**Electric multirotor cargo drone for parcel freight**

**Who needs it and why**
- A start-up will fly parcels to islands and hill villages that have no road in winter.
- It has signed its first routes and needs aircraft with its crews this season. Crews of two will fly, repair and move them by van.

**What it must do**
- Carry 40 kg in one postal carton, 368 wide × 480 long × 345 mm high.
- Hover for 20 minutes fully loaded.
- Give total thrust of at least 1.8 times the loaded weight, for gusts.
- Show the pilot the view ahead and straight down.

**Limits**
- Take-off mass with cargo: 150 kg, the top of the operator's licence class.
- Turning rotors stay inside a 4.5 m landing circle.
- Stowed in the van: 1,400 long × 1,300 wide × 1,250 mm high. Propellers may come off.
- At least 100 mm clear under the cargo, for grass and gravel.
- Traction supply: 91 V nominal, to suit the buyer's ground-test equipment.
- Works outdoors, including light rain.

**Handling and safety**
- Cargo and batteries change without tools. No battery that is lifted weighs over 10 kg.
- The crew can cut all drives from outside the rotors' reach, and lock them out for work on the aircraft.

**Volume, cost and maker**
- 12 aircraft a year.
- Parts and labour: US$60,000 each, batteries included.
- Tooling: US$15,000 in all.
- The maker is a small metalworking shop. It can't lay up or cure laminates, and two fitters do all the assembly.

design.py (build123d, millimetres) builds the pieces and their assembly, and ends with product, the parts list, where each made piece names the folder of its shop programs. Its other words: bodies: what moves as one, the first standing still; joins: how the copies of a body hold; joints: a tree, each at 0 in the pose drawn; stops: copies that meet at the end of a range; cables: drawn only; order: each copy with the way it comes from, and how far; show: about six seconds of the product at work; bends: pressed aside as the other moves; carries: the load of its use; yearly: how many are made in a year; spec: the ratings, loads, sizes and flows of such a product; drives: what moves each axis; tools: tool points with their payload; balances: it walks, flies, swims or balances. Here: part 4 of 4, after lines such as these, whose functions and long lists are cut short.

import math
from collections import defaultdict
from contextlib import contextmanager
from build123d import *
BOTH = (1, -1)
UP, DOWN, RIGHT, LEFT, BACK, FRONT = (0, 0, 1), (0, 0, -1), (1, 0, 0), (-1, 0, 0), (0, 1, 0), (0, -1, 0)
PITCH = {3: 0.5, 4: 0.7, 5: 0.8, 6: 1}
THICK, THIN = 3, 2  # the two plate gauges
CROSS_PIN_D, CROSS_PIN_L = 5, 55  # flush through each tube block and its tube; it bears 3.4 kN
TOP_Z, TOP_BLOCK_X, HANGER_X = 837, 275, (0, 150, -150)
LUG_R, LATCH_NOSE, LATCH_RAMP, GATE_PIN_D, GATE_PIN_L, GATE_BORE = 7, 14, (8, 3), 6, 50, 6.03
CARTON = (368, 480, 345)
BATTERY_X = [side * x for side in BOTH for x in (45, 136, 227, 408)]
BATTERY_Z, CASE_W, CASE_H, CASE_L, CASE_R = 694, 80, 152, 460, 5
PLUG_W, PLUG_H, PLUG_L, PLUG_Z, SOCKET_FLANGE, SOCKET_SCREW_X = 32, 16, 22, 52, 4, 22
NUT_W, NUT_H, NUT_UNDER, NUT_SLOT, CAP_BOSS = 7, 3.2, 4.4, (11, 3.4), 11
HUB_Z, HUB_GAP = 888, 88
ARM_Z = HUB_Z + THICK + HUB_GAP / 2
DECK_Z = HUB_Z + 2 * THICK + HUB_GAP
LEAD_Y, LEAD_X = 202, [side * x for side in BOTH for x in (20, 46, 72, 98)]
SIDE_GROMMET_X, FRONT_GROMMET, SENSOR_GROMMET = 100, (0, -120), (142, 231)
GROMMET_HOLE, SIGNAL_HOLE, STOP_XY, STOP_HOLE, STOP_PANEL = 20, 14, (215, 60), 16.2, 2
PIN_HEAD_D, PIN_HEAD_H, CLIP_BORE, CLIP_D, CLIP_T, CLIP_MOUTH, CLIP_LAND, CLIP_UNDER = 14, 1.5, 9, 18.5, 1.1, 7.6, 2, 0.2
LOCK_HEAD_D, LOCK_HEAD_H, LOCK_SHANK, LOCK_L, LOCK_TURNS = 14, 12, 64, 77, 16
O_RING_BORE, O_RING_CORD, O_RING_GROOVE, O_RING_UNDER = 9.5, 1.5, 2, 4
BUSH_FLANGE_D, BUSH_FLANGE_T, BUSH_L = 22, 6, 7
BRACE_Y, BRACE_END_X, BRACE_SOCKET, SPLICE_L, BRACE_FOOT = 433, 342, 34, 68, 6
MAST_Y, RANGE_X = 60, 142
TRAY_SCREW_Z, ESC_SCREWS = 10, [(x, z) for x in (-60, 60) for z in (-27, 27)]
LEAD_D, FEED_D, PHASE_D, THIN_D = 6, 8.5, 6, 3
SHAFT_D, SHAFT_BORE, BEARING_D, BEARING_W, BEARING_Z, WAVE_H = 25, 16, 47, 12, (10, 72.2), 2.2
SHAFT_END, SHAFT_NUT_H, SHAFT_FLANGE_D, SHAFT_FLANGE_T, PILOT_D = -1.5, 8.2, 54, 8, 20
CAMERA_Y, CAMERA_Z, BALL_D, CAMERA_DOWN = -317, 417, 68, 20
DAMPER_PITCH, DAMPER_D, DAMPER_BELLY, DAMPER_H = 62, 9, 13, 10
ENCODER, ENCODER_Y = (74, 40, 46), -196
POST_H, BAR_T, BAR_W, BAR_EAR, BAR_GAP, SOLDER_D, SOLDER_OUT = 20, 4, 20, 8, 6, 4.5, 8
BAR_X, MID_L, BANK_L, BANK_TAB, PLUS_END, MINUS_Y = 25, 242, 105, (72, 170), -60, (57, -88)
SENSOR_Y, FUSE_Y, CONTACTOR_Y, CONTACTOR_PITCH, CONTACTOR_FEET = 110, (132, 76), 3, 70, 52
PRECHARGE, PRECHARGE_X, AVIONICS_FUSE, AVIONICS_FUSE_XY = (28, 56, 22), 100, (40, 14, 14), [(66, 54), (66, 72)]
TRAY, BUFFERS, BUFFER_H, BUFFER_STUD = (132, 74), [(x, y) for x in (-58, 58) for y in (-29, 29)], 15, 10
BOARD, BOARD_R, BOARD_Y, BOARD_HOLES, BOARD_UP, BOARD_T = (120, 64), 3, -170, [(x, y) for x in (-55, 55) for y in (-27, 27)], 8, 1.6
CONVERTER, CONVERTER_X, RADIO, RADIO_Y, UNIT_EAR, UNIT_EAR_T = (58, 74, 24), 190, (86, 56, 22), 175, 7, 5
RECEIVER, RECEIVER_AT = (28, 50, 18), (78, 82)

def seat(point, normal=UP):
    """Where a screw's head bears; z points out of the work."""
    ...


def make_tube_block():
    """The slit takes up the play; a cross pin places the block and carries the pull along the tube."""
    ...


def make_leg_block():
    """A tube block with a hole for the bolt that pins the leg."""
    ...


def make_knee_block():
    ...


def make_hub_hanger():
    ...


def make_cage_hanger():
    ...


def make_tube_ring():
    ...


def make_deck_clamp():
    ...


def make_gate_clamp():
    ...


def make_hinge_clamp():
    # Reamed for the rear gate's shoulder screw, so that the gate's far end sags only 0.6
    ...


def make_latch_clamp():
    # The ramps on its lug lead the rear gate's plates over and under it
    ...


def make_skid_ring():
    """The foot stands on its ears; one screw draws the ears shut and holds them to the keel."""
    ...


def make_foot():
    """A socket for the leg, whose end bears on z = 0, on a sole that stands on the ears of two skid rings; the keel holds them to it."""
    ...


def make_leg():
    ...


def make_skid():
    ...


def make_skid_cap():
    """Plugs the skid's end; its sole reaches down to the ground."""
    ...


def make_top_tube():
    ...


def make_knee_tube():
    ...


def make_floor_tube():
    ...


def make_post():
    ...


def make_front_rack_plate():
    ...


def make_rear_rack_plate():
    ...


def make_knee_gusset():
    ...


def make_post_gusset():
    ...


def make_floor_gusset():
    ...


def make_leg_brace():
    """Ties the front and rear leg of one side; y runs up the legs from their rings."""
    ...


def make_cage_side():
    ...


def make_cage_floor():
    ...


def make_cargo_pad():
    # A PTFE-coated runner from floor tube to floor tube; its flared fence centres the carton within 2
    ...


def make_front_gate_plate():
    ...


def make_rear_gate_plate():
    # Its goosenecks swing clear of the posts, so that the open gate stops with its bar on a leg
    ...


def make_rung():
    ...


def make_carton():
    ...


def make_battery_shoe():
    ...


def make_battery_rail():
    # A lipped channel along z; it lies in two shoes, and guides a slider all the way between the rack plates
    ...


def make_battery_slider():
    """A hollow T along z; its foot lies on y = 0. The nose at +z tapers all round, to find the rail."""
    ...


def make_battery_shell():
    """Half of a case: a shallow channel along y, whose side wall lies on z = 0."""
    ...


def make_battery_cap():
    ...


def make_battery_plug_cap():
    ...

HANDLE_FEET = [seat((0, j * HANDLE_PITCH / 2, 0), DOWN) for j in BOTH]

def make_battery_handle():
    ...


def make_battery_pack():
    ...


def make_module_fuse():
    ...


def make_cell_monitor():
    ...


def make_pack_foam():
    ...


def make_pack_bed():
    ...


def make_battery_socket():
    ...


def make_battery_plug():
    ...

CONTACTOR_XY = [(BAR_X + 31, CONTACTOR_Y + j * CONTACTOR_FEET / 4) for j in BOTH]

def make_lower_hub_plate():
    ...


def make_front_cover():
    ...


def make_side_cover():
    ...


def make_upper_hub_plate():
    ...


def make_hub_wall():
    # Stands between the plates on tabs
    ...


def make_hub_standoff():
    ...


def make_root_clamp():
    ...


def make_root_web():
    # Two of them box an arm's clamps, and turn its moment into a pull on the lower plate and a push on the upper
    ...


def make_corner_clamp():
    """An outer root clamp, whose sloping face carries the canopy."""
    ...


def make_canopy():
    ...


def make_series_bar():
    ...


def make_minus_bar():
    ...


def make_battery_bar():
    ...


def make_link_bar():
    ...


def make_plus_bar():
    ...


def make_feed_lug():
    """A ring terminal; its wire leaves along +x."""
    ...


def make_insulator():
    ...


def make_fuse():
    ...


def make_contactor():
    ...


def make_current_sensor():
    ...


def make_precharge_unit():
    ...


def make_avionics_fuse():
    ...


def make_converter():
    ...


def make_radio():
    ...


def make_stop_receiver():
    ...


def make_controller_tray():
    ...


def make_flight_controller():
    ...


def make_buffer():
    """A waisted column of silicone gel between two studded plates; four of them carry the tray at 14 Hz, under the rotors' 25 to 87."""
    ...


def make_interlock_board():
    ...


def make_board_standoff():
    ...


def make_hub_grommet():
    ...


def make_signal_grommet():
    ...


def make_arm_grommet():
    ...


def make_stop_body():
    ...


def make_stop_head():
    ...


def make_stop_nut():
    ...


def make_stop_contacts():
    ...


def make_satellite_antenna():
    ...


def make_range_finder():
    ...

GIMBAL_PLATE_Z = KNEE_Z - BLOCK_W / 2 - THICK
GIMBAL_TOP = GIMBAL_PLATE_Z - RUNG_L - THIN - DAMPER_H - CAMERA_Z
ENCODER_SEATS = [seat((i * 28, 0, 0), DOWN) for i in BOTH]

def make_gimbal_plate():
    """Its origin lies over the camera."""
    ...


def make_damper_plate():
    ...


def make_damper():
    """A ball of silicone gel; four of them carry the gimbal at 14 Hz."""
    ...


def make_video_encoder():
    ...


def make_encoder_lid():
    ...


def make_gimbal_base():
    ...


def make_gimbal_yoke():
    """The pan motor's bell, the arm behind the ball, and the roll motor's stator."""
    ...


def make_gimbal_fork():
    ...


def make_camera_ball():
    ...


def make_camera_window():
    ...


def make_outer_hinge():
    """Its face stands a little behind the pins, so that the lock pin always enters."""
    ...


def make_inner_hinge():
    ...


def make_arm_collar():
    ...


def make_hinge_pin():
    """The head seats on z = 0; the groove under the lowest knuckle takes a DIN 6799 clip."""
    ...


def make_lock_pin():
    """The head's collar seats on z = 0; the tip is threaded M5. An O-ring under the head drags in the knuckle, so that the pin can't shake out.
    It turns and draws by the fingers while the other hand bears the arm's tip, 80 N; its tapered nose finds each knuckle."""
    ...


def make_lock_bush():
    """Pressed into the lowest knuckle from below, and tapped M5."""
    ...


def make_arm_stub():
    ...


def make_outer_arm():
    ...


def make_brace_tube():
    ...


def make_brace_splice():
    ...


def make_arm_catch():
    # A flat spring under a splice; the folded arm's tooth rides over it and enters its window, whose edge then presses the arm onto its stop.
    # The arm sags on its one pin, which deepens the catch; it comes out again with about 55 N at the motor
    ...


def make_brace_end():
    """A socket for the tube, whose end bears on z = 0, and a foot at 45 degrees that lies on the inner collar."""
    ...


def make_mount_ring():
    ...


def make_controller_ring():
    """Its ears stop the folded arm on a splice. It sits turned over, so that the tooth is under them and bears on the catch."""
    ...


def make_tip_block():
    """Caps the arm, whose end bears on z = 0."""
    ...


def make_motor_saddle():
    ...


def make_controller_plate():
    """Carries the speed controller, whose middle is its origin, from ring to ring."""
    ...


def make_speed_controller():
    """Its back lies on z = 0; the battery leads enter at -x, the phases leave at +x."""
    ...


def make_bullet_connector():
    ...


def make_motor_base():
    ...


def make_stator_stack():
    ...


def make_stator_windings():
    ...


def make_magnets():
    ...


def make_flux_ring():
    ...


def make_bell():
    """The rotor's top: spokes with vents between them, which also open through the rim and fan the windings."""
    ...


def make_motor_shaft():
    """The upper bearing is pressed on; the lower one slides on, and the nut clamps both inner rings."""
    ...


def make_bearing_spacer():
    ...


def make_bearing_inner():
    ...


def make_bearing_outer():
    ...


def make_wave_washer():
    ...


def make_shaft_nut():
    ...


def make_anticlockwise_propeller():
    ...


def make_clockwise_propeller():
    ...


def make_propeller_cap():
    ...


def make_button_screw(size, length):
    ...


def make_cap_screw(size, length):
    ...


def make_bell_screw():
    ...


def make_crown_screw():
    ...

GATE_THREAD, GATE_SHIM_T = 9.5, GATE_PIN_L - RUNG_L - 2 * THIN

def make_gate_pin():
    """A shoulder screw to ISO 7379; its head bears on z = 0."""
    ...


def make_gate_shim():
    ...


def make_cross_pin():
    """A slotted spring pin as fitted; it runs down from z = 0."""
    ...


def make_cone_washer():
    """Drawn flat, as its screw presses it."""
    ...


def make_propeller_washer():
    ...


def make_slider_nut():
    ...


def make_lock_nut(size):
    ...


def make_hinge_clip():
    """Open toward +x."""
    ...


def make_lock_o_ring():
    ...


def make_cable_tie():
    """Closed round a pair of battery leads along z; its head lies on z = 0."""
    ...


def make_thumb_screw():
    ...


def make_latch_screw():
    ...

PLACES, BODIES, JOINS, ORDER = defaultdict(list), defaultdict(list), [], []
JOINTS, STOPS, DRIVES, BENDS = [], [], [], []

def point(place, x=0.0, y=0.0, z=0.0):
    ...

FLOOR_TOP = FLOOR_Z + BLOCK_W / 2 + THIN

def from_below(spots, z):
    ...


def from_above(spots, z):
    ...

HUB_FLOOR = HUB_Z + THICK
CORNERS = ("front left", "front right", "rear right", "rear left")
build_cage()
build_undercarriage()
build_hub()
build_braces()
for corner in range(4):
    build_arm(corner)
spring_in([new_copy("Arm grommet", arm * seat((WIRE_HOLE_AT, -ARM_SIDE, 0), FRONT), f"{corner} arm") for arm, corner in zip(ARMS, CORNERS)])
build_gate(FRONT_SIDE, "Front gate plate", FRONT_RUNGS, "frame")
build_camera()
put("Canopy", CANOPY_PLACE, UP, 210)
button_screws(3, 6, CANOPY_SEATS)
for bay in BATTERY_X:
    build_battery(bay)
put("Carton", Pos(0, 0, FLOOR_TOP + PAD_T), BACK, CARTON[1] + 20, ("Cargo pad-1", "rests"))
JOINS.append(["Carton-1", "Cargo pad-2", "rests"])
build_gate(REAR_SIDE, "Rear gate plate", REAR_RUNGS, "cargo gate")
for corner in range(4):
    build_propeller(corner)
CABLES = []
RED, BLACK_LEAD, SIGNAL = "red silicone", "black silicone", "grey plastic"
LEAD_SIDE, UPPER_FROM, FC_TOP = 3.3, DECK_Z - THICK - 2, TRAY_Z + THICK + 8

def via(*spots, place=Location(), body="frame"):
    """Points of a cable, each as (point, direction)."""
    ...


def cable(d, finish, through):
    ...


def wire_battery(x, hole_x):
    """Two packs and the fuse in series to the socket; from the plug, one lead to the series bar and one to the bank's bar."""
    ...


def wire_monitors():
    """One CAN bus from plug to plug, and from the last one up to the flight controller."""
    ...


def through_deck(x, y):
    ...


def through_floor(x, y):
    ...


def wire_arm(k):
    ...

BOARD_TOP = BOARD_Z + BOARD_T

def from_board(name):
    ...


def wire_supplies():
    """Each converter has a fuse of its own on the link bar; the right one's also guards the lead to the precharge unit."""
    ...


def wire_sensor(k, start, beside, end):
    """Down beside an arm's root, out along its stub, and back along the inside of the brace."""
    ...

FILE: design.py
def wire_avionics():
    high, low, (_, y), inner = BOARD_TOP + 30, ARM_Z + 32, FRONT_GROMMET, SIDE_GROMMET_X - 4.6
    radio = RADIO_Y - RADIO[1] / 2
    cable(THIN_D, SIGNAL, via(from_board("controller"), ((-34, -165, high + 8), BACK), ((-30, -22, FC_TOP), BACK)))
    cable(THIN_D, BLACK_LEAD, via(from_board("radio"), ((40, -165, high + 8), (0.3, 1, 0)), ((72, 0, high - 4), BACK), ((25, radio, DECK_Z + 10), BACK)))
    cable(THIN_D, SIGNAL, via(((-25, 22, FC_TOP), BACK), ((-25, radio, DECK_Z + 10), BACK)))
    cable(THIN_D, RED, via(from_board("receiver"), ((24, -120, high + 6), (1, 1, 0)), ((84, 0, high), BACK), ((RECEIVER_AT[0] + 9, RECEIVER_AT[1] - RECEIVER[1] / 2, DECK_Z + 10), BACK)))
    cable(THIN_D, RED, via(from_board("coil"), ((14, y - 13, high - 10), (-0.6, 1, 0)), *through_deck(4.5, y), ((6, -85, low), BACK), ((BAR_X - 8, CONTACTOR_Y - 10, HUB_FLOOR + 52), (0, 1, -1))))
    cable(THIN_D, RED, via(from_board("precharge"), ((8, -158, high + 10), BACK), *through_deck(2.2, y - 3.9), ((30, -100, low - 4), (1, 1, 0)),
                           ((PRECHARGE_X - 14, -52, ARM_Z), (0.4, 0.8, -1)), ((PRECHARGE_X - 9, -PRECHARGE[1] / 2, HUB_FLOOR + 14), BACK)))
    cable(THIN_D, RED, via(from_board("stop"), ((-15, y - 13, high - 10), (0.6, 1, 0)), *through_deck(-4.5, y), ((24, -96, low - 10), (1, 0.6, 0)), ((150, 0, low), (1, 0.8, 0)), ((*STOP_XY, HUB_Z + 30), DOWN)))
    # Down between the middle batteries: the camera's supply, and the flight controller's commands for its three axes
    lid, camera, deck = GIMBAL_PLATE_Z + THICK + ENCODER[2], CAMERA_Z + GIMBAL_TOP + 35, GIMBAL_PLATE_Z + THICK
    fall = lambda x, k: [*through_floor(x, y + 2.5 * k), ((0, y + 10 + 4 * k, TOP_Z), DOWN), ((0, y + 10 + 4 * k, BATTERY_Z), DOWN), ((0, -150, lid + 41 - 4 * k), FRONT)]
    cable(THIN_D, BLACK_LEAD, via(from_board("camera"), ((-5, -158, high + 10), BACK), *through_deck(-2.2, y - 3.9), *fall(1, 0), ((0, ENCODER_Y, lid), DOWN)))
    cable(THIN_D, SIGNAL, via(((-36, radio, DECK_Z + 10), FRONT), ((-72, 0, high - 4), FRONT), ((-12, -92, high - 6), (0.6, -1, 0)), *through_deck(-2.2, y + 3.9), *fall(-1, 1), ((0, ENCODER_Y + 10, lid), DOWN)))
    cable(THIN_D, SIGNAL, via(((22, -22, FC_TOP), FRONT), ((6, -92, high - 10), (-0.2, -1, 0)), *through_deck(2.2, y + 3.9), *fall(-1, -1), ((0, -CASE_L / 2 - 10, lid + 22), (0, -1, -0.5)),
                              ((0, CAMERA_Y - 4, deck), DOWN), ((0, CAMERA_Y - 4, camera), DOWN)))
    cable(THIN_D, BLACK_LEAD, via(((0, ENCODER_Y - ENCODER[1] / 2, lid - 22), FRONT), ((0, CAMERA_Y + 2, deck), DOWN), ((0, CAMERA_Y + 2, camera), DOWN)))
    cable(THIN_D, SIGNAL, via(((-47, 2, FC_TOP), LEFT), *through_deck(-inner, 0), ((-62, 35, low), (0.5, 1, 0)), ((-BAR_X, SENSOR_Y, HUB_FLOOR + 36), DOWN)))
    wire_sensor(3, [((-47, -2, FC_TOP + 4), LEFT), *through_deck(-SIDE_GROMMET_X - 4.6, 0), ((-160, 60, ARM_Z + 10), (-1, 1, -0.2))], MAST_Y,
                [((-MAST_Y - 16, 14 - BRACE_Y, ARM_Z + 30), (0.5, -0.5, 1)), ((-MAST_Y - 6, -BRACE_Y, ARM_Z + 44), (1, -1, 0.3))])
    wire_sensor(2, [((47, 0, FC_TOP), RIGHT), *through_deck(inner, 0), ((55, 65, low), (-0.2, 1, 0)), ((62, 150, low - 10), (0.7, 1, -0.1))], RANGE_X,
                [((-RANGE_X - 18, 22 - BRACE_Y, ARM_Z - 24), (0.6, 0, -1)), ((-RANGE_X, 9.5 - BRACE_Y, ARM_Z - 40), (0.3, -1, 0))])


for bay, hole in zip(BATTERY_X, LEAD_X):
    wire_battery(bay, hole)
for corner in range(4):
    wire_arm(corner)
wire_monitors()
wire_supplies()
wire_avionics()


if __name__ == "__main__":
    assembly = Compound(children=[
        *[place * piece for piece in [make_floor_tube()] for place in PLACES["Floor tube"]],  # Floor tube
        *[place * piece for piece in [make_tube_block()] for place in PLACES["Tube block"]],  # Tube block
        *[place * piece for piece in [make_cross_pin()] for place in PLACES["Cross pin"]],  # Cross pin
        *[place * piece for piece in [make_tube_ring()] for place in PLACES["Tube ring"]],  # Tube ring
        *[place * piece for piece in [make_floor_gusset()] for place in PLACES["Floor gusset"]],  # Floor gusset
        *[place * piece for piece in [make_post()] for place in PLACES["Post"]],  # Post
        *[place * piece for piece in [make_gate_clamp()] for place in PLACES["Gate clamp"]],  # Gate clamp
        *[place * piece for piece in [make_post_gusset()] for place in PLACES["Post gusset"]],  # Post gusset
        *[place * piece for piece in [make_cage_floor()] for place in PLACES["Cage floor"]],  # Cage floor
        *[place * piece for piece in [make_latch_clamp()] for place in PLACES["Latch clamp"]],  # Latch clamp
        *[place * piece for piece in [make_hinge_clamp()] for place in PLACES["Hinge clamp"]],  # Hinge clamp
        *[place * piece for piece in [make_cargo_pad()] for place in PLACES["Cargo pad"]],  # Cargo pad
        *[place * piece for piece in [make_cage_side()] for place in PLACES["Cage side"]],  # Cage side
        *[place * piece for piece in [make_front_rack_plate()] for place in PLACES["Front rack plate"]],  # Front rack plate
        *[place * piece for piece in [make_battery_shoe()] for place in PLACES["Battery shoe"]],  # Battery shoe
        *[place * piece for piece in [make_battery_rail()] for place in PLACES["Battery rail"]],  # Battery rail
        *[place * piece for piece in [make_top_tube()] for place in PLACES["Top tube"]],  # Top tube
        *[place * piece for piece in [make_hub_hanger()] for place in PLACES["Hub hanger"]],  # Hub hanger
        *[place * piece for piece in [make_leg()] for place in PLACES["Leg"]],  # Leg
        *[place * piece for piece in [make_foot()] for place in PLACES["Foot"]],  # Foot
        *[place * piece for piece in [make_knee_block()] for place in PLACES["Knee block"]],  # Knee block
        *[place * piece for piece in [make_leg_block()] for place in PLACES["Leg block"]],  # Leg block
        *[place * piece for piece in [make_knee_gusset()] for place in PLACES["Knee gusset"]],  # Knee gusset
        *[place * piece for piece in [make_knee_tube()] for place in PLACES["Knee tube"]],  # Knee tube
        *[place * piece for piece in [make_cage_hanger()] for place in PLACES["Cage hanger"]],  # Cage hanger
        *[place * piece for piece in [make_deck_clamp()] for place in PLACES["Deck clamp"]],  # Deck clamp
        *[place * piece for piece in [make_rear_rack_plate()] for place in PLACES["Rear rack plate"]],  # Rear rack plate
        *[place * piece for piece in [make_leg_brace()] for place in PLACES["Leg brace"]],  # Leg brace
        *[place * piece for piece in [make_skid()] for place in PLACES["Skid"]],  # Skid
        *[place * piece for piece in [make_skid_ring()] for place in PLACES["Skid ring"]],  # Skid ring
        *[place * piece for piece in [make_skid_cap()] for place in PLACES["Skid cap"]],  # Skid cap
        *[place * piece for piece in [make_lower_hub_plate()] for place in PLACES["Lower hub plate"]],  # Lower hub plate
        *[place * piece for piece in [make_hub_grommet()] for place in PLACES["Hub grommet"]],  # Hub grommet
        *[place * piece for piece in [make_signal_grommet()] for place in PLACES["Signal grommet"]],  # Signal grommet
        *[place * piece for piece in [make_front_cover()] for place in PLACES["Front cover"]],  # Front cover
        *[place * piece for piece in [make_side_cover()] for place in PLACES["Side cover"]],  # Side cover
        *[place * piece for piece in [make_cable_tie()] for place in PLACES["Cable tie"]],  # Cable tie
        *[place * piece for piece in [make_insulator()] for place in PLACES["Insulator"]],  # Insulator
        *[place * piece for piece in [make_contactor()] for place in PLACES["Contactor"]],  # Contactor
        *[place * piece for piece in [make_precharge_unit()] for place in PLACES["Precharge unit"]],  # Precharge unit
        *[place * piece for piece in [make_avionics_fuse()] for place in PLACES["Avionics fuse"]],  # Avionics fuse
        *[place * piece for piece in [make_minus_bar()] for place in PLACES["Minus bar"]],  # Minus bar
        *[place * piece for piece in [make_current_sensor()] for place in PLACES["Current sensor"]],  # Current sensor
        *[place * piece for piece in [make_series_bar()] for place in PLACES["Series bar"]],  # Series bar
        *[place * piece for piece in [make_battery_bar()] for place in PLACES["Battery bar"]],  # Battery bar
        *[place * piece for piece in [make_link_bar()] for place in PLACES["Link bar"]],  # Link bar
        *[place * piece for piece in [make_plus_bar()] for place in PLACES["Plus bar"]],  # Plus bar
        *[place * piece for piece in [make_fuse()] for place in PLACES["Main fuse"]],  # Main fuse
        *[place * piece for piece in [make_stop_body()] for place in PLACES["Stop button"]],  # Stop button
        *[place * piece for piece in [make_stop_head()] for place in PLACES["Stop button head"]],  # Stop button head
        *[place * piece for piece in [make_stop_nut()] for place in PLACES["Stop button nut"]],  # Stop button nut
        *[place * piece for piece in [make_stop_contacts()] for place in PLACES["Stop button contacts"]],  # Stop button contacts
        *[place * piece for piece in [make_hub_standoff()] for place in PLACES["Hub standoff"]],  # Hub standoff
        *[place * piece for piece in [make_hub_wall()] for place in PLACES["Hub wall"]],  # Hub wall
        *[place * piece for piece in [make_arm_stub()] for place in PLACES["Arm stub"]],  # Arm stub
        *[place * piece for piece in [make_arm_collar()] for place in PLACES["Arm collar"]],  # Arm collar
        *[place * piece for piece in [make_inner_hinge()] for place in PLACES["Inner hinge"]],  # Inner hinge
        *[place * piece for piece in [make_lock_bush()] for place in PLACES["Lock bush"]],  # Lock bush
        *[place * piece for piece in [make_corner_clamp()] for place in PLACES["Corner clamp"]],  # Corner clamp
        *[place * piece for piece in [make_root_clamp()] for place in PLACES["Root clamp"]],  # Root clamp
        *[place * piece for piece in [make_root_web()] for place in PLACES["Root web"]],  # Root web
        *[place * piece for piece in [make_feed_lug()] for place in PLACES["Feed lug"]],  # Feed lug
        *[place * piece for piece in [make_cone_washer()] for place in PLACES["Cone washer"]],  # Cone washer
        *[place * piece for piece in [make_upper_hub_plate()] for place in PLACES["Upper hub plate"]],  # Upper hub plate
        *[place * piece for piece in [make_buffer()] for place in PLACES["Tray buffer"]],  # Tray buffer
        *[place * piece for piece in [make_converter()] for place in PLACES["Converter"]],  # Converter
        *[place * piece for piece in [make_radio()] for place in PLACES["Radio"]],  # Radio
        *[place * piece for piece in [make_stop_receiver()] for place in PLACES["Stop receiver"]],  # Stop receiver
        *[place * piece for piece in [make_board_standoff()] for place in PLACES["Board standoff"]],  # Board standoff
        *[place * piece for piece in [make_controller_tray()] for place in PLACES["Controller tray"]],  # Controller tray
        *[place * piece for piece in [make_flight_controller()] for place in PLACES["Flight controller"]],  # Flight controller
        *[place * piece for piece in [make_interlock_board()] for place in PLACES["Interlock board"]],  # Interlock board
        *[place * piece for piece in [make_brace_splice()] for place in PLACES["Brace splice"]],  # Brace splice
        *[place * piece for piece in [make_arm_catch()] for place in PLACES["Arm catch"]],  # Arm catch
        *[place * piece for piece in [make_brace_tube()] for place in PLACES["Brace tube"]],  # Brace tube
        *[place * piece for piece in [make_brace_end()] for place in PLACES["Brace end"]],  # Brace end
        *[place * piece for piece in [make_range_finder()] for place in PLACES["Range finder"]],  # Range finder
        *[place * piece for piece in [make_satellite_antenna()] for place in PLACES["Satellite antenna"]],  # Satellite antenna
        *[place * piece for piece in [make_outer_arm()] for place in PLACES["Outer arm"]],  # Outer arm
        *[place * piece for piece in [make_outer_hinge()] for place in PLACES["Outer hinge"]],  # Outer hinge
        *[place * piece for piece in [make_controller_ring()] for place in PLACES["Controller ring"]],  # Controller ring
        *[place * piece for piece in [make_mount_ring()] for place in PLACES["Mount ring"]],  # Mount ring
        *[place * piece for piece in [make_tip_block()] for place in PLACES["Tip block"]],  # Tip block
        *[place * piece for piece in [make_motor_base()] for place in PLACES["Motor base"]],  # Motor base
        *[place * piece for piece in [make_bearing_outer()] for place in PLACES["Bearing outer ring"]],  # Bearing outer ring
        *[place * piece for piece in [make_bearing_inner()] for place in PLACES["Bearing inner ring"]],  # Bearing inner ring
        *[place * piece for piece in [make_wave_washer()] for place in PLACES["Wave washer"]],  # Wave washer
        *[place * piece for piece in [make_stator_stack()] for place in PLACES["Stator stack"]],  # Stator stack
        *[place * piece for piece in [make_stator_windings()] for place in PLACES["Stator windings"]],  # Stator windings
        *[place * piece for piece in [make_motor_shaft()] for place in PLACES["Motor shaft"]],  # Motor shaft
        *[place * piece for piece in [make_bearing_spacer()] for place in PLACES["Bearing spacer"]],  # Bearing spacer
        *[place * piece for piece in [make_bell()] for place in PLACES["Bell"]],  # Bell
        *[place * piece for piece in [make_flux_ring()] for place in PLACES["Flux ring"]],  # Flux ring
        *[place * piece for piece in [make_magnets()] for place in PLACES["Magnets"]],  # Magnets
        *[place * piece for piece in [make_bell_screw()] for place in PLACES["Bell screw"]],  # Bell screw
        *[place * piece for piece in [make_crown_screw()] for place in PLACES["Crown screw"]],  # Crown screw
        *[place * piece for piece in [make_shaft_nut()] for place in PLACES["Shaft nut"]],  # Shaft nut
        *[place * piece for piece in [make_motor_saddle()] for place in PLACES["Motor saddle"]],  # Motor saddle
        *[place * piece for piece in [make_speed_controller()] for place in PLACES["Speed controller"]],  # Speed controller
        *[place * piece for piece in [make_controller_plate()] for place in PLACES["Controller plate"]],  # Controller plate
        *[place * piece for piece in [make_bullet_connector()] for place in PLACES["Bullet connector"]],  # Bullet connector
        *[place * piece for piece in [make_hinge_pin()] for place in PLACES["Hinge pin"]],  # Hinge pin
        *[place * piece for piece in [make_hinge_clip()] for place in PLACES["Hinge clip"]],  # Hinge clip
        *[place * piece for piece in [make_lock_pin()] for place in PLACES["Lock pin"]],  # Lock pin
        *[place * piece for piece in [make_lock_o_ring()] for place in PLACES["Lock O-ring"]],  # Lock O-ring
        *[place * piece for piece in [make_arm_grommet()] for place in PLACES["Arm grommet"]],  # Arm grommet
        *[place * piece for piece in [make_front_gate_plate()] for place in PLACES["Front gate plate"]],  # Front gate plate
        *[place * piece for piece in [make_rung()] for place in PLACES["Rung"]],  # Rung
        *[place * piece for piece in [make_gimbal_plate()] for place in PLACES["Gimbal plate"]],  # Gimbal plate
        *[place * piece for piece in [make_video_encoder()] for place in PLACES["Video encoder"]],  # Video encoder
        *[place * piece for piece in [make_encoder_lid()] for place in PLACES["Encoder lid"]],  # Encoder lid
        *[place * piece for piece in [make_damper_plate()] for place in PLACES["Damper plate"]],  # Damper plate
        *[place * piece for piece in [make_damper()] for place in PLACES["Camera damper"]],  # Camera damper
        *[place * piece for piece in [make_gimbal_base()] for place in PLACES["Gimbal base"]],  # Gimbal base
        *[place * piece for piece in [make_gimbal_yoke()] for place in PLACES["Gimbal yoke"]],  # Gimbal yoke
        *[place * piece for piece in [make_gimbal_fork()] for place in PLACES["Gimbal fork"]],  # Gimbal fork
        *[place * piece for piece in [make_camera_ball()] for place in PLACES["Camera ball"]],  # Camera ball
        *[place * piece for piece in [make_camera_window()] for place in PLACES["Camera window"]],  # Camera window
        *[place * piece for piece in [make_canopy()] for place in PLACES["Canopy"]],  # Canopy
        *[place * piece for piece in [make_battery_shell()] for place in PLACES["Battery shell"]],  # Battery shell
        *[place * piece for piece in [make_pack_foam()] for place in PLACES["Pack foam"]],  # Pack foam
        *[place * piece for piece in [make_pack_bed()] for place in PLACES["Pack bed"]],  # Pack bed
        *[place * piece for piece in [make_battery_pack()] for place in PLACES["Battery pack"]],  # Battery pack
        *[place * piece for piece in [make_module_fuse()] for place in PLACES["Module fuse"]],  # Module fuse
        *[place * piece for piece in [make_cell_monitor()] for place in PLACES["Cell monitor"]],  # Cell monitor
        *[place * piece for piece in [make_battery_cap()] for place in PLACES["Battery cap"]],  # Battery cap
        *[place * piece for piece in [make_battery_plug_cap()] for place in PLACES["Battery plug cap"]],  # Battery plug cap
        *[place * piece for piece in [make_battery_socket()] for place in PLACES["Battery socket"]],  # Battery socket
        *[place * piece for piece in [make_battery_handle()] for place in PLACES["Battery handle"]],  # Battery handle
        *[place * piece for piece in [make_slider_nut()] for place in PLACES["Slider nut"]],  # Slider nut
        *[place * piece for piece in [make_battery_slider()] for place in PLACES["Battery slider"]],  # Battery slider
        *[place * piece for piece in [make_thumb_screw()] for place in PLACES["Thumb screw"]],  # Thumb screw
        *[place * piece for piece in [make_battery_plug()] for place in PLACES["Battery plug"]],  # Battery plug
        *[place * piece for piece in [make_carton()] for place in PLACES["Carton"]],  # Carton
        *[place * piece for piece in [make_rear_gate_plate()] for place in PLACES["Rear gate plate"]],  # Rear gate plate
        *[place * piece for piece in [make_latch_screw()] for place in PLACES["Latch screw"]],  # Latch screw
        *[place * piece for piece in [make_gate_pin()] for place in PLACES["Gate pin"]],  # Gate pin
        *[place * piece for piece in [make_gate_shim()] for place in PLACES["Gate shim"]],  # Gate shim
        *[place * piece for piece in [make_anticlockwise_propeller()] for place in PLACES["Anticlockwise propeller"]],  # Anticlockwise propeller
        *[place * piece for piece in [make_propeller_cap()] for place in PLACES["Propeller cap"]],  # Propeller cap
        *[place * piece for piece in [make_propeller_washer()] for place in PLACES["Propeller washer"]],  # Propeller washer
        *[place * piece for piece in [make_clockwise_propeller()] for place in PLACES["Clockwise propeller"]],  # Clockwise propeller
        *[place * piece for piece in [make_button_screw(3, 4)] for place in PLACES["Button screw M3x4"]],  # Button screw M3x4
        *[place * piece for piece in [make_button_screw(3, 6)] for place in PLACES["Button screw M3x6"]],  # Button screw M3x6
        *[place * piece for piece in [make_button_screw(3, 8)] for place in PLACES["Button screw M3x8"]],  # Button screw M3x8
        *[place * piece for piece in [make_button_screw(4, 10)] for place in PLACES["Button screw M4x10"]],  # Button screw M4x10
        *[place * piece for piece in [make_button_screw(4, 12)] for place in PLACES["Button screw M4x12"]],  # Button screw M4x12
        *[place * piece for piece in [make_button_screw(4, 16)] for place in PLACES["Button screw M4x16"]],  # Button screw M4x16
        *[place * piece for piece in [make_button_screw(4, 8)] for place in PLACES["Button screw M4x8"]],  # Button screw M4x8
        *[place * piece for piece in [make_button_screw(5, 12)] for place in PLACES["Button screw M5x12"]],  # Button screw M5x12
        *[place * piece for piece in [make_button_screw(5, 8)] for place in PLACES["Button screw M5x8"]],  # Button screw M5x8
        *[place * piece for piece in [make_button_screw(6, 10)] for place in PLACES["Button screw M6x10"]],  # Button screw M6x10
        *[place * piece for piece in [make_button_screw(6, 12)] for place in PLACES["Button screw M6x12"]],  # Button screw M6x12
        *[place * piece for piece in [make_button_screw(6, 16)] for place in PLACES["Button screw M6x16"]],  # Button screw M6x16
        *[place * piece for piece in [make_cap_screw(3, 6)] for place in PLACES["Cap screw M3x6"]],  # Cap screw M3x6
        *[place * piece for piece in [make_cap_screw(4, 16)] for place in PLACES["Cap screw M4x16"]],  # Cap screw M4x16
        *[place * piece for piece in [make_cap_screw(4, 25)] for place in PLACES["Cap screw M4x25"]],  # Cap screw M4x25
        *[place * piece for piece in [make_cap_screw(4, 60)] for place in PLACES["Cap screw M4x60"]],  # Cap screw M4x60
        *[place * piece for piece in [make_cap_screw(5, 100)] for place in PLACES["Cap screw M5x100"]],  # Cap screw M5x100
        *[place * piece for piece in [make_cap_screw(5, 35)] for place in PLACES["Cap screw M5x35"]],  # Cap screw M5x35
        *[place * piece for piece in [make_cap_screw(6, 60)] for place in PLACES["Cap screw M6x60"]],  # Cap screw M6x60
        *[place * piece for piece in [make_lock_nut(4)] for place in PLACES["Lock nut M4"]],  # Lock nut M4
        *[place * piece for piece in [make_lock_nut(5)] for place in PLACES["Lock nut M5"]],  # Lock nut M5
        *[place * piece for piece in [make_lock_nut(6)] for place in PLACES["Lock nut M6"]],  # Lock nut M6
    ])

TUBE_LOOK, PLATE_LOOK, FITTING_LOOK = "#35363a anodised", "#2a2b30 anodised", "#1b1b1d anodised"
MADE = {
    ("aluminium 6061-T6", TUBE_LOOK): "Arm stub, Outer arm, Skid",
    ("aluminium 6063-T6", TUBE_LOOK): "Brace tube, Leg, Top tube, Knee tube, Floor tube, Post",
    ("aluminium 6063-T6", FITTING_LOOK): "Battery slider, Battery rail",
    ("aluminium 7075-T6", PLATE_LOOK): "Lower hub plate, Upper hub plate, Hub wall, Root web, Front rack plate, Rear rack plate, Knee gusset, Post gusset, Floor gusset, Leg brace, Cage side, "
                                       "Cage floor, Front gate plate, Rear gate plate, Gimbal plate, Damper plate, Controller tray, Controller plate, Propeller cap",
    ("aluminium 6061-T6", FITTING_LOOK): "Tube block, Leg block, Knee block, Hub hanger, Cage hanger, Tube ring, Deck clamp, Gate clamp, Skid ring, Foot, Battery shoe, Root clamp, "
                                         "Corner clamp, Hinge clamp, Latch clamp, Arm collar, Brace splice, Brace end, Mount ring, Controller ring, Tip block, Motor saddle, "
                                         "Motor base, Bell, Rung, Hub standoff",
    ("aluminium 6061-T6", "aluminium"): "Bearing spacer",
    ("aluminium 7075-T6", FITTING_LOOK): "Inner hinge, Outer hinge",
    ("aluminium 5052-H32", "#3a3d42 anodised"): "Battery shell",
    ("acetal (POM)", "#2f3236 plastic"): "Battery cap, Battery plug cap, Skid cap",
    ("ASA", "white plastic"): "Canopy",
    ("mild steel S235", "#1b1b1d paint"): "Flux ring",
    ("alloy steel 42CrMo4", "#1b1b1d zinc"): "Motor shaft, Hinge pin, Lock pin, Lock bush",
    ("copper", "tin"): "Series bar, Minus bar, Battery bar, Link bar, Plus bar",
    ("aluminium 6061-T6", "#1b1b1d ptfe"): "Cargo pad",
    ("stainless spring steel 301", "blackened steel"): "Arm catch",
    ("PC V0", "black plastic"): "Front cover, Side cover",
    ("foam", "dark grey foam"): "Pack foam, Pack bed",
    ("FR4", "green plastic"): "Interlock board",
}
pieces = {name: {"folder": name.lower().replace(" ", "_"), "material": material, "finish": finish} for (material, finish), names in MADE.items() for name in names.split(", ")}


def thread(size, start, length, male=False, pitch=None):
    """A thread that runs into the work from a seat."""
    return {"male": male, "d": size, "pitch": pitch or PITCH[size], "from": point(start), "to": point(start, z=-length)}


def bought(name, sold_as, finish, grams, material="ABS", threads=(), **more):
    pieces[name] = {"bought": sold_as, "finish": finish, "material": material, "grams": grams, **({"threads": list(threads)} if threads else {}), **more}


pieces["Arm catch"]["flexible"] = True
pieces["Lock pin"]["threads"] = [thread(5, Pos(0, 0, -LOCK_SHANK - 2), LOCK_L - LOCK_SHANK - 2, True)]
pieces["Lock bush"]["threads"] = [thread(5, Pos(0, 0, BUSH_L), BUSH_L + BUSH_FLANGE_T)]

pieces["Motor shaft"]["threads"] = [thread(SHAFT_D, Pos(0, 0, BEARING_Z[0] - 0.5), BEARING_Z[0] - 0.5 - SHAFT_END, True, 1.5)]
for name in PLACES:
    for kind, standard in (("Button screw", "ISO7380"), ("Cap screw", "ISO4762"), ("Lock nut", "ISO10511")):
        if name.startswith(kind):
            pieces[name] = {"bought": name.replace(kind, standard), "finish": "stainless steel"}
pieces.update({"Bell screw": {"bought": "ISO10642 M3x8", "finish": "blackened steel"}, "Hinge clip": {"bought": f"DIN6799 {CLIP_BORE}", "finish": "stainless steel"},
               "Crown screw": {"bought": "ISO10642 M4x12", "finish": "blackened steel"}, "Lock O-ring": {"bought": f"ORING {O_RING_BORE}x{O_RING_CORD}"},
               "Bearing inner ring": {"bought": "BEARING 6005"}, "Bearing outer ring": {"bought": "BEARING 6005"}})

# A bought unit is listed with the material of its case or of its main part
BLACK, ALLOY, STAINLESS = "black plastic", "aluminium 6061-T6", "stainless steel 304"
MOTOR_KIT = "frameless outrunner motor 138 x 48, 36N42P, 29 rpm/V, 120 V, 120 A rated, 200 A peak"
GIMBAL, ENCODER_BOX = "three-axis gimbal camera with brushless servo motors, 12 V 6 W", "video encoder 12 V 5 W"
STOP_BUTTON, CONNECTOR = "emergency stop button 16 mm, 30 mm head, twist release, 2 NC", "anti-spark connector pair, 2 poles 150 A, 250 A peak, and 4 signal pins, keyed"
bought("Anticlockwise propeller", "carbon propeller 62 x 24 inch, anticlockwise", "#18181a plastic", 750, "carbon fibre epoxy")
bought("Clockwise propeller", "carbon propeller 62 x 24 inch, clockwise", "#18181a plastic", 750, "carbon fibre epoxy")
bought("Stator stack", MOTOR_KIT, "blackened steel", 1750, "electrical steel M270-35A")
bought("Stator windings", MOTOR_KIT, "copper", 750, "copper")
bought("Magnets", MOTOR_KIT, "nickel", 440, "neodymium iron boron")
bought("Wave washer", "wave spring washer for bearing 6204, 46.6 x 39.2 x 0.6, 90 N", "steel", 2.4, "spring steel", flexible=True)
bought("Lock nut M5", "nylon-insert nut DIN 985 M5, 5 high", "stainless steel", 1.1, STAINLESS, [thread(5, Pos(0, 0, 5), 5)])
bought("Shaft nut", "prevailing-torque bearing nut with friction ring, M25 x 1.5, 38 x 8.2", "steel", 30, "steel C45", [thread(SHAFT_D, Pos(0, 0, SHAFT_NUT_H), SHAFT_NUT_H, pitch=1.5)])
bought("Speed controller", "brushless speed controller 18S to 28S, 120 V 300 A, potted, with heat sink", "#6b6e76 paint", 870, ALLOY, [thread(3, s, 8) for s in from_below(ESC_SCREWS, 0)])
bought("Bullet connector", "bullet connector pair 8 mm 200 A in its sleeve", "#9a9ea8 plastic", 18, "brass C360")
bought("Battery pack", "lithium polymer battery 6S 22.8 V 32 Ah 10C, protected, with balance lead and thermistor", "#2b4a8c plastic", 3450, "PVC")
bought("Cell monitor", "cell monitor and balancer 12S 52.2 V, two thermistor inputs, isolated CAN", BLACK, 16, "PA6")
bought("Battery handle", "bow handle, round 8 mm, 88 centres, 35 high, M4", FITTING_LOOK, 18, ALLOY, [thread(4, s, 10) for s in HANDLE_FEET])
bought("Slider nut", "square nut DIN 557 M4", "stainless steel", 0.9, STAINLESS, [thread(4, Location(), NUT_H)])
bought("Cross pin", f"slotted spring pin ISO 8752 {CROSS_PIN_D} x {CROSS_PIN_L}, stainless", "blackened steel", 5.1, "stainless spring steel 301")
bought("Gate pin", f"shoulder screw {GATE_PIN_D} x {GATE_PIN_L}, M5, ISO 7379, A2", "stainless steel", 15, STAINLESS, [thread(5, Pos(0, 0, -GATE_PIN_L), GATE_THREAD, True)])
bought("Gate shim", f"shim ring DIN 988 {GATE_PIN_D} x 12 x {GATE_SHIM_T}, stainless", "stainless steel", 0.7, STAINLESS)
bought("Cone washer", "conical spring washer DIN 6796 M6, 14 x 1.5", "stainless steel", 1.4, "stainless spring steel 301")
bought("Propeller washer", "wedge-locking washer pair M5, glued, 9 x 1.8", "steel", 0.5, "stainless steel 316")
bought("Battery socket", CONNECTOR, "#e0b020 plastic", 20, "PA6", [thread(3, s, SOCKET_FLANGE) for s in from_above([(i * SOCKET_SCREW_X, 0) for i in BOTH], SOCKET_FLANGE)])
bought("Battery plug", CONNECTOR, "#e0b020 plastic", 20, "PA6")
bought("Thumb screw", "knurled thumb screw M4 x 12, with collar and nylon patch, head 16 x 9.5", "stainless steel", 8, STAINLESS, [thread(4, Location(), 12, True)])
bought("Latch screw", "knurled thumb screw M6 x 12, low, with nylon patch, head 24 x 5", "stainless steel", 20, STAINLESS, [thread(6, Location(), 12, True)])
bought("Insulator", "standoff insulator 20 mm, M6, 600 V", "#8c2a1e plastic", 14, "bakelite", [thread(6, s, 9) for s in (seat((0, 0, POST_H)), seat((0, 0, 0), DOWN))])
bought("Main fuse", "bolt-down fuse 500 A 150 V DC", "#d8d2c0 plastic", 60, "copper")
bought("Module fuse", "fuse 150 A 120 V DC, sleeved in its lead", BLACK, 16, "PA6")
bought("Avionics fuse", "in-line fuse holder with fuse 10 A 125 V DC", BLACK, 10, "PA6")
bought("Feed lug", "bare ring terminal 16 mm2, M6", "tin", 4.9, "copper")
bought("Precharge unit", "precharge unit 120 V: resistor 47 ohm 50 W, relay 12 V 1 W with diode, ready contact at 90%, time-out 3 s, thermal cut-out", "#55585e paint", 45, ALLOY)
bought("Contactor", "sealed DC contactor 500 A 120 V, 1000 A for 30 s, coil 12 V 6 W", BLACK, 330, "PA6-GF30",
       [thread(6, s, 10) for s in from_above([(0, j * CONTACTOR_PITCH / 2) for j in BOTH], POST_H)] + [thread(4, s, 8) for s in from_below([(x - BAR_X, y - CONTACTOR_Y) for x, y in CONTACTOR_XY], 0)])
bought("Current sensor", "Hall current sensor 1000 A, 5 V", "#2b4a8c plastic", 40)
bought("Converter", "DC converter 60-120 V to 12 V 10 A, fused, potted", "aluminium", 170, ALLOY)
bought("Radio", "telemetry and video radio 12 V 8 W, two aerials", "#55585e paint", 150, ALLOY)
bought("Stop receiver", "remote stop receiver on its own radio link, 12 V 1 W, two NC contacts 2 A that open on command only", "#55585e paint", 40, ALLOY)
bought("Flight controller", "flight controller 5 V 3 W with inertial sensors and barometer, on its carrier", "#e06a18 plastic", 75)
bought("Satellite antenna", "GNSS antenna with compass on a mast, 5 V 0.6 W", BLACK, 70)
bought("Range finder", "laser range finder 5 V 0.7 W, 40 m", BLACK, 22)
bought("Tray buffer", "silicone gel mount 15 x 15 M4, two studs 10 mm, 0.3 N/mm", "black rubber", 8, "silicone", [thread(4, Pos(0, 0, z), BUFFER_STUD, True) for z in (0, BUFFER_H + BUFFER_STUD)])
bought("Camera damper", "silicone gel mount 13 x 10 M3, stud and tapped hole, 0.9 N/mm", "black rubber", 2, "silicone", [thread(3, Pos(0, 0, 8), 8, True), thread(3, seat((0, 0, -DAMPER_H), DOWN), 5)])
bought("Board standoff", "hexagon standoff M3 x 8, female-female, 5.5 across flats, brass", "brass", 1.3, "brass C360", [thread(3, Pos(0, 0, BOARD_UP), BOARD_UP)])
bought("Hub grommet", "rubber grommet for a 20 mm hole, 20 x 15, 3 mm panel", "black rubber", 2.2, "rubber EPDM", flexible=True)
bought("Signal grommet", "rubber grommet for a 14 mm hole, 14 x 10, 3 mm panel", "black rubber", 1.2, "rubber EPDM", flexible=True)
bought("Arm grommet", "rubber grommet for a 25 mm hole, 25 x 19, 1.5 mm panel", "black rubber", 3, "rubber EPDM", flexible=True)
bought("Cable tie", "cable tie 3.6 x 140, nylon, 180 N", BLACK, 0.7, "PA6", flexible=True)
bought("Stop button", STOP_BUTTON, BLACK, 5, "PA6", [thread(16, Pos(0, 0, -0.5), 9, True, 1)])
bought("Stop button head", STOP_BUTTON, "red plastic", 6, "PA6")
bought("Stop button nut", STOP_BUTTON, "grey plastic", 1.5, "PA6", [thread(16, Pos(0, 0, -STOP_PANEL), 3.9, pitch=1)])
bought("Stop button contacts", STOP_BUTTON, "grey plastic", 5, "PA6")
bought("Video encoder", ENCODER_BOX, BLACK, 120, ALLOY, [thread(3, s, 7) for s in ENCODER_SEATS])
bought("Encoder lid", ENCODER_BOX, "aluminium", 15, ALLOY)
bought("Gimbal base", GIMBAL, "#26272b paint", 130, ALLOY)
bought("Gimbal yoke", GIMBAL, "#26272b paint", 80, ALLOY)
bought("Gimbal fork", GIMBAL, "#26272b paint", 80, ALLOY)
bought("Camera ball", GIMBAL, "#26272b paint", 190, ALLOY)
bought("Camera window", GIMBAL, "clear", 2, "glass")
bought("Carton", "postal carton 368 x 480 x 345, single wall", "#b98a55 paint", 650, "card", prop=True)

ROTORS = [f"{corner} rotor" for corner in CORNERS]
spin = lambda turns: {rotor: (-1) ** k * 360 * turns for k, rotor in enumerate(ROTORS)}

product = {
    "name": "GD-150Q heavy-lift cargo quadcopter",
    "yearly": 12,
    "pieces": pieces,
    "bodies": dict(BODIES),
    "joins": JOINS,
    "joints": sorted(JOINTS, key=lambda j: j["on"] != "frame"),
    "stops": STOPS,
    "bends": BENDS,
    "drives": DRIVES,
    "tools": [{"on": "Cage floor-1", "at": [0, 0, FLOOR_TOP + CARTON[2] / 2], "payload_kg": 40}],
    "balances": True,
    "carries": [{"on": ["Cargo pad-1", "Cargo pad-2"], "newtons": 400}],
    # Traction, 91 V, 104.4 V when full; all on it is rated for 120 V or more: two banks of four 45.6 V modules in series, 128 Ah; a 150 A fuse in each module, then the 500 A fuse and the contactor.
    #   Loaded hover takes 266 A for 397 N a rotor; full thrust, 800 N a rotor for a few seconds, takes 760 A.
    #   Each module's monitor balances its twelve cells, and reports them and both thermistors on the plug's signal pins: to the charger, or to the flight controller, which arms only with all eight.
    #   Each speed controller (300 A) takes two 16 mm2 feeds through its arm, and drives its motor (200 A peak) by three 6 mm phase leads.
    #   The motors have no brake or encoder; each controller senses the rotor, and talks to the flight controller by a 3 mm cable.
    # 12 V, 2 x 10 A: two converters, each on its own 10 A fuse ahead of the contactor, joined by diodes on the interlock board; radio, video encoder and gimbal.
    #   ARM works the precharge relay; the unit's ready contact then sets a latch on the board, which holds the contactor's coil (0.5 A) whatever becomes of ARM.
    #   The latch drops on half a second of DISARM, or by either stop in series with the coil, which so cuts all four drives; a capacitor bridges breaks of up to 0.1 s.
    #   With the rotors turning, the crew stops them from outside their reach, by the stop receiver; the button under the hub locks them out for work on the aircraft.
    # 5 V, 2 A: the board's regulator; flight controller, and by its ports the satellite antenna, range finder, current sensor and the monitors' CAN bus.
    # A 3 mm cable holds all the cores that its unit needs, but for the single ones on the busbars and the avionics fuses; small plugs aren't drawn
    "cables": CABLES,
    "order": ORDER,
    "show": [{"move": {"camera pan": -60, "camera tilt": 30, **spin(1)}, "seconds": 1.5},
             {"move": {"camera pan": 100, "camera roll": 15, **spin(5)}, "seconds": 2, "steady": True},
             {"move": {"camera pan": 0, "camera roll": 0, "camera tilt": 70, **spin(12)}, "seconds": 2.5, "steady": True}],
    "spec": {"grams": 106650, "volts": 91},
}
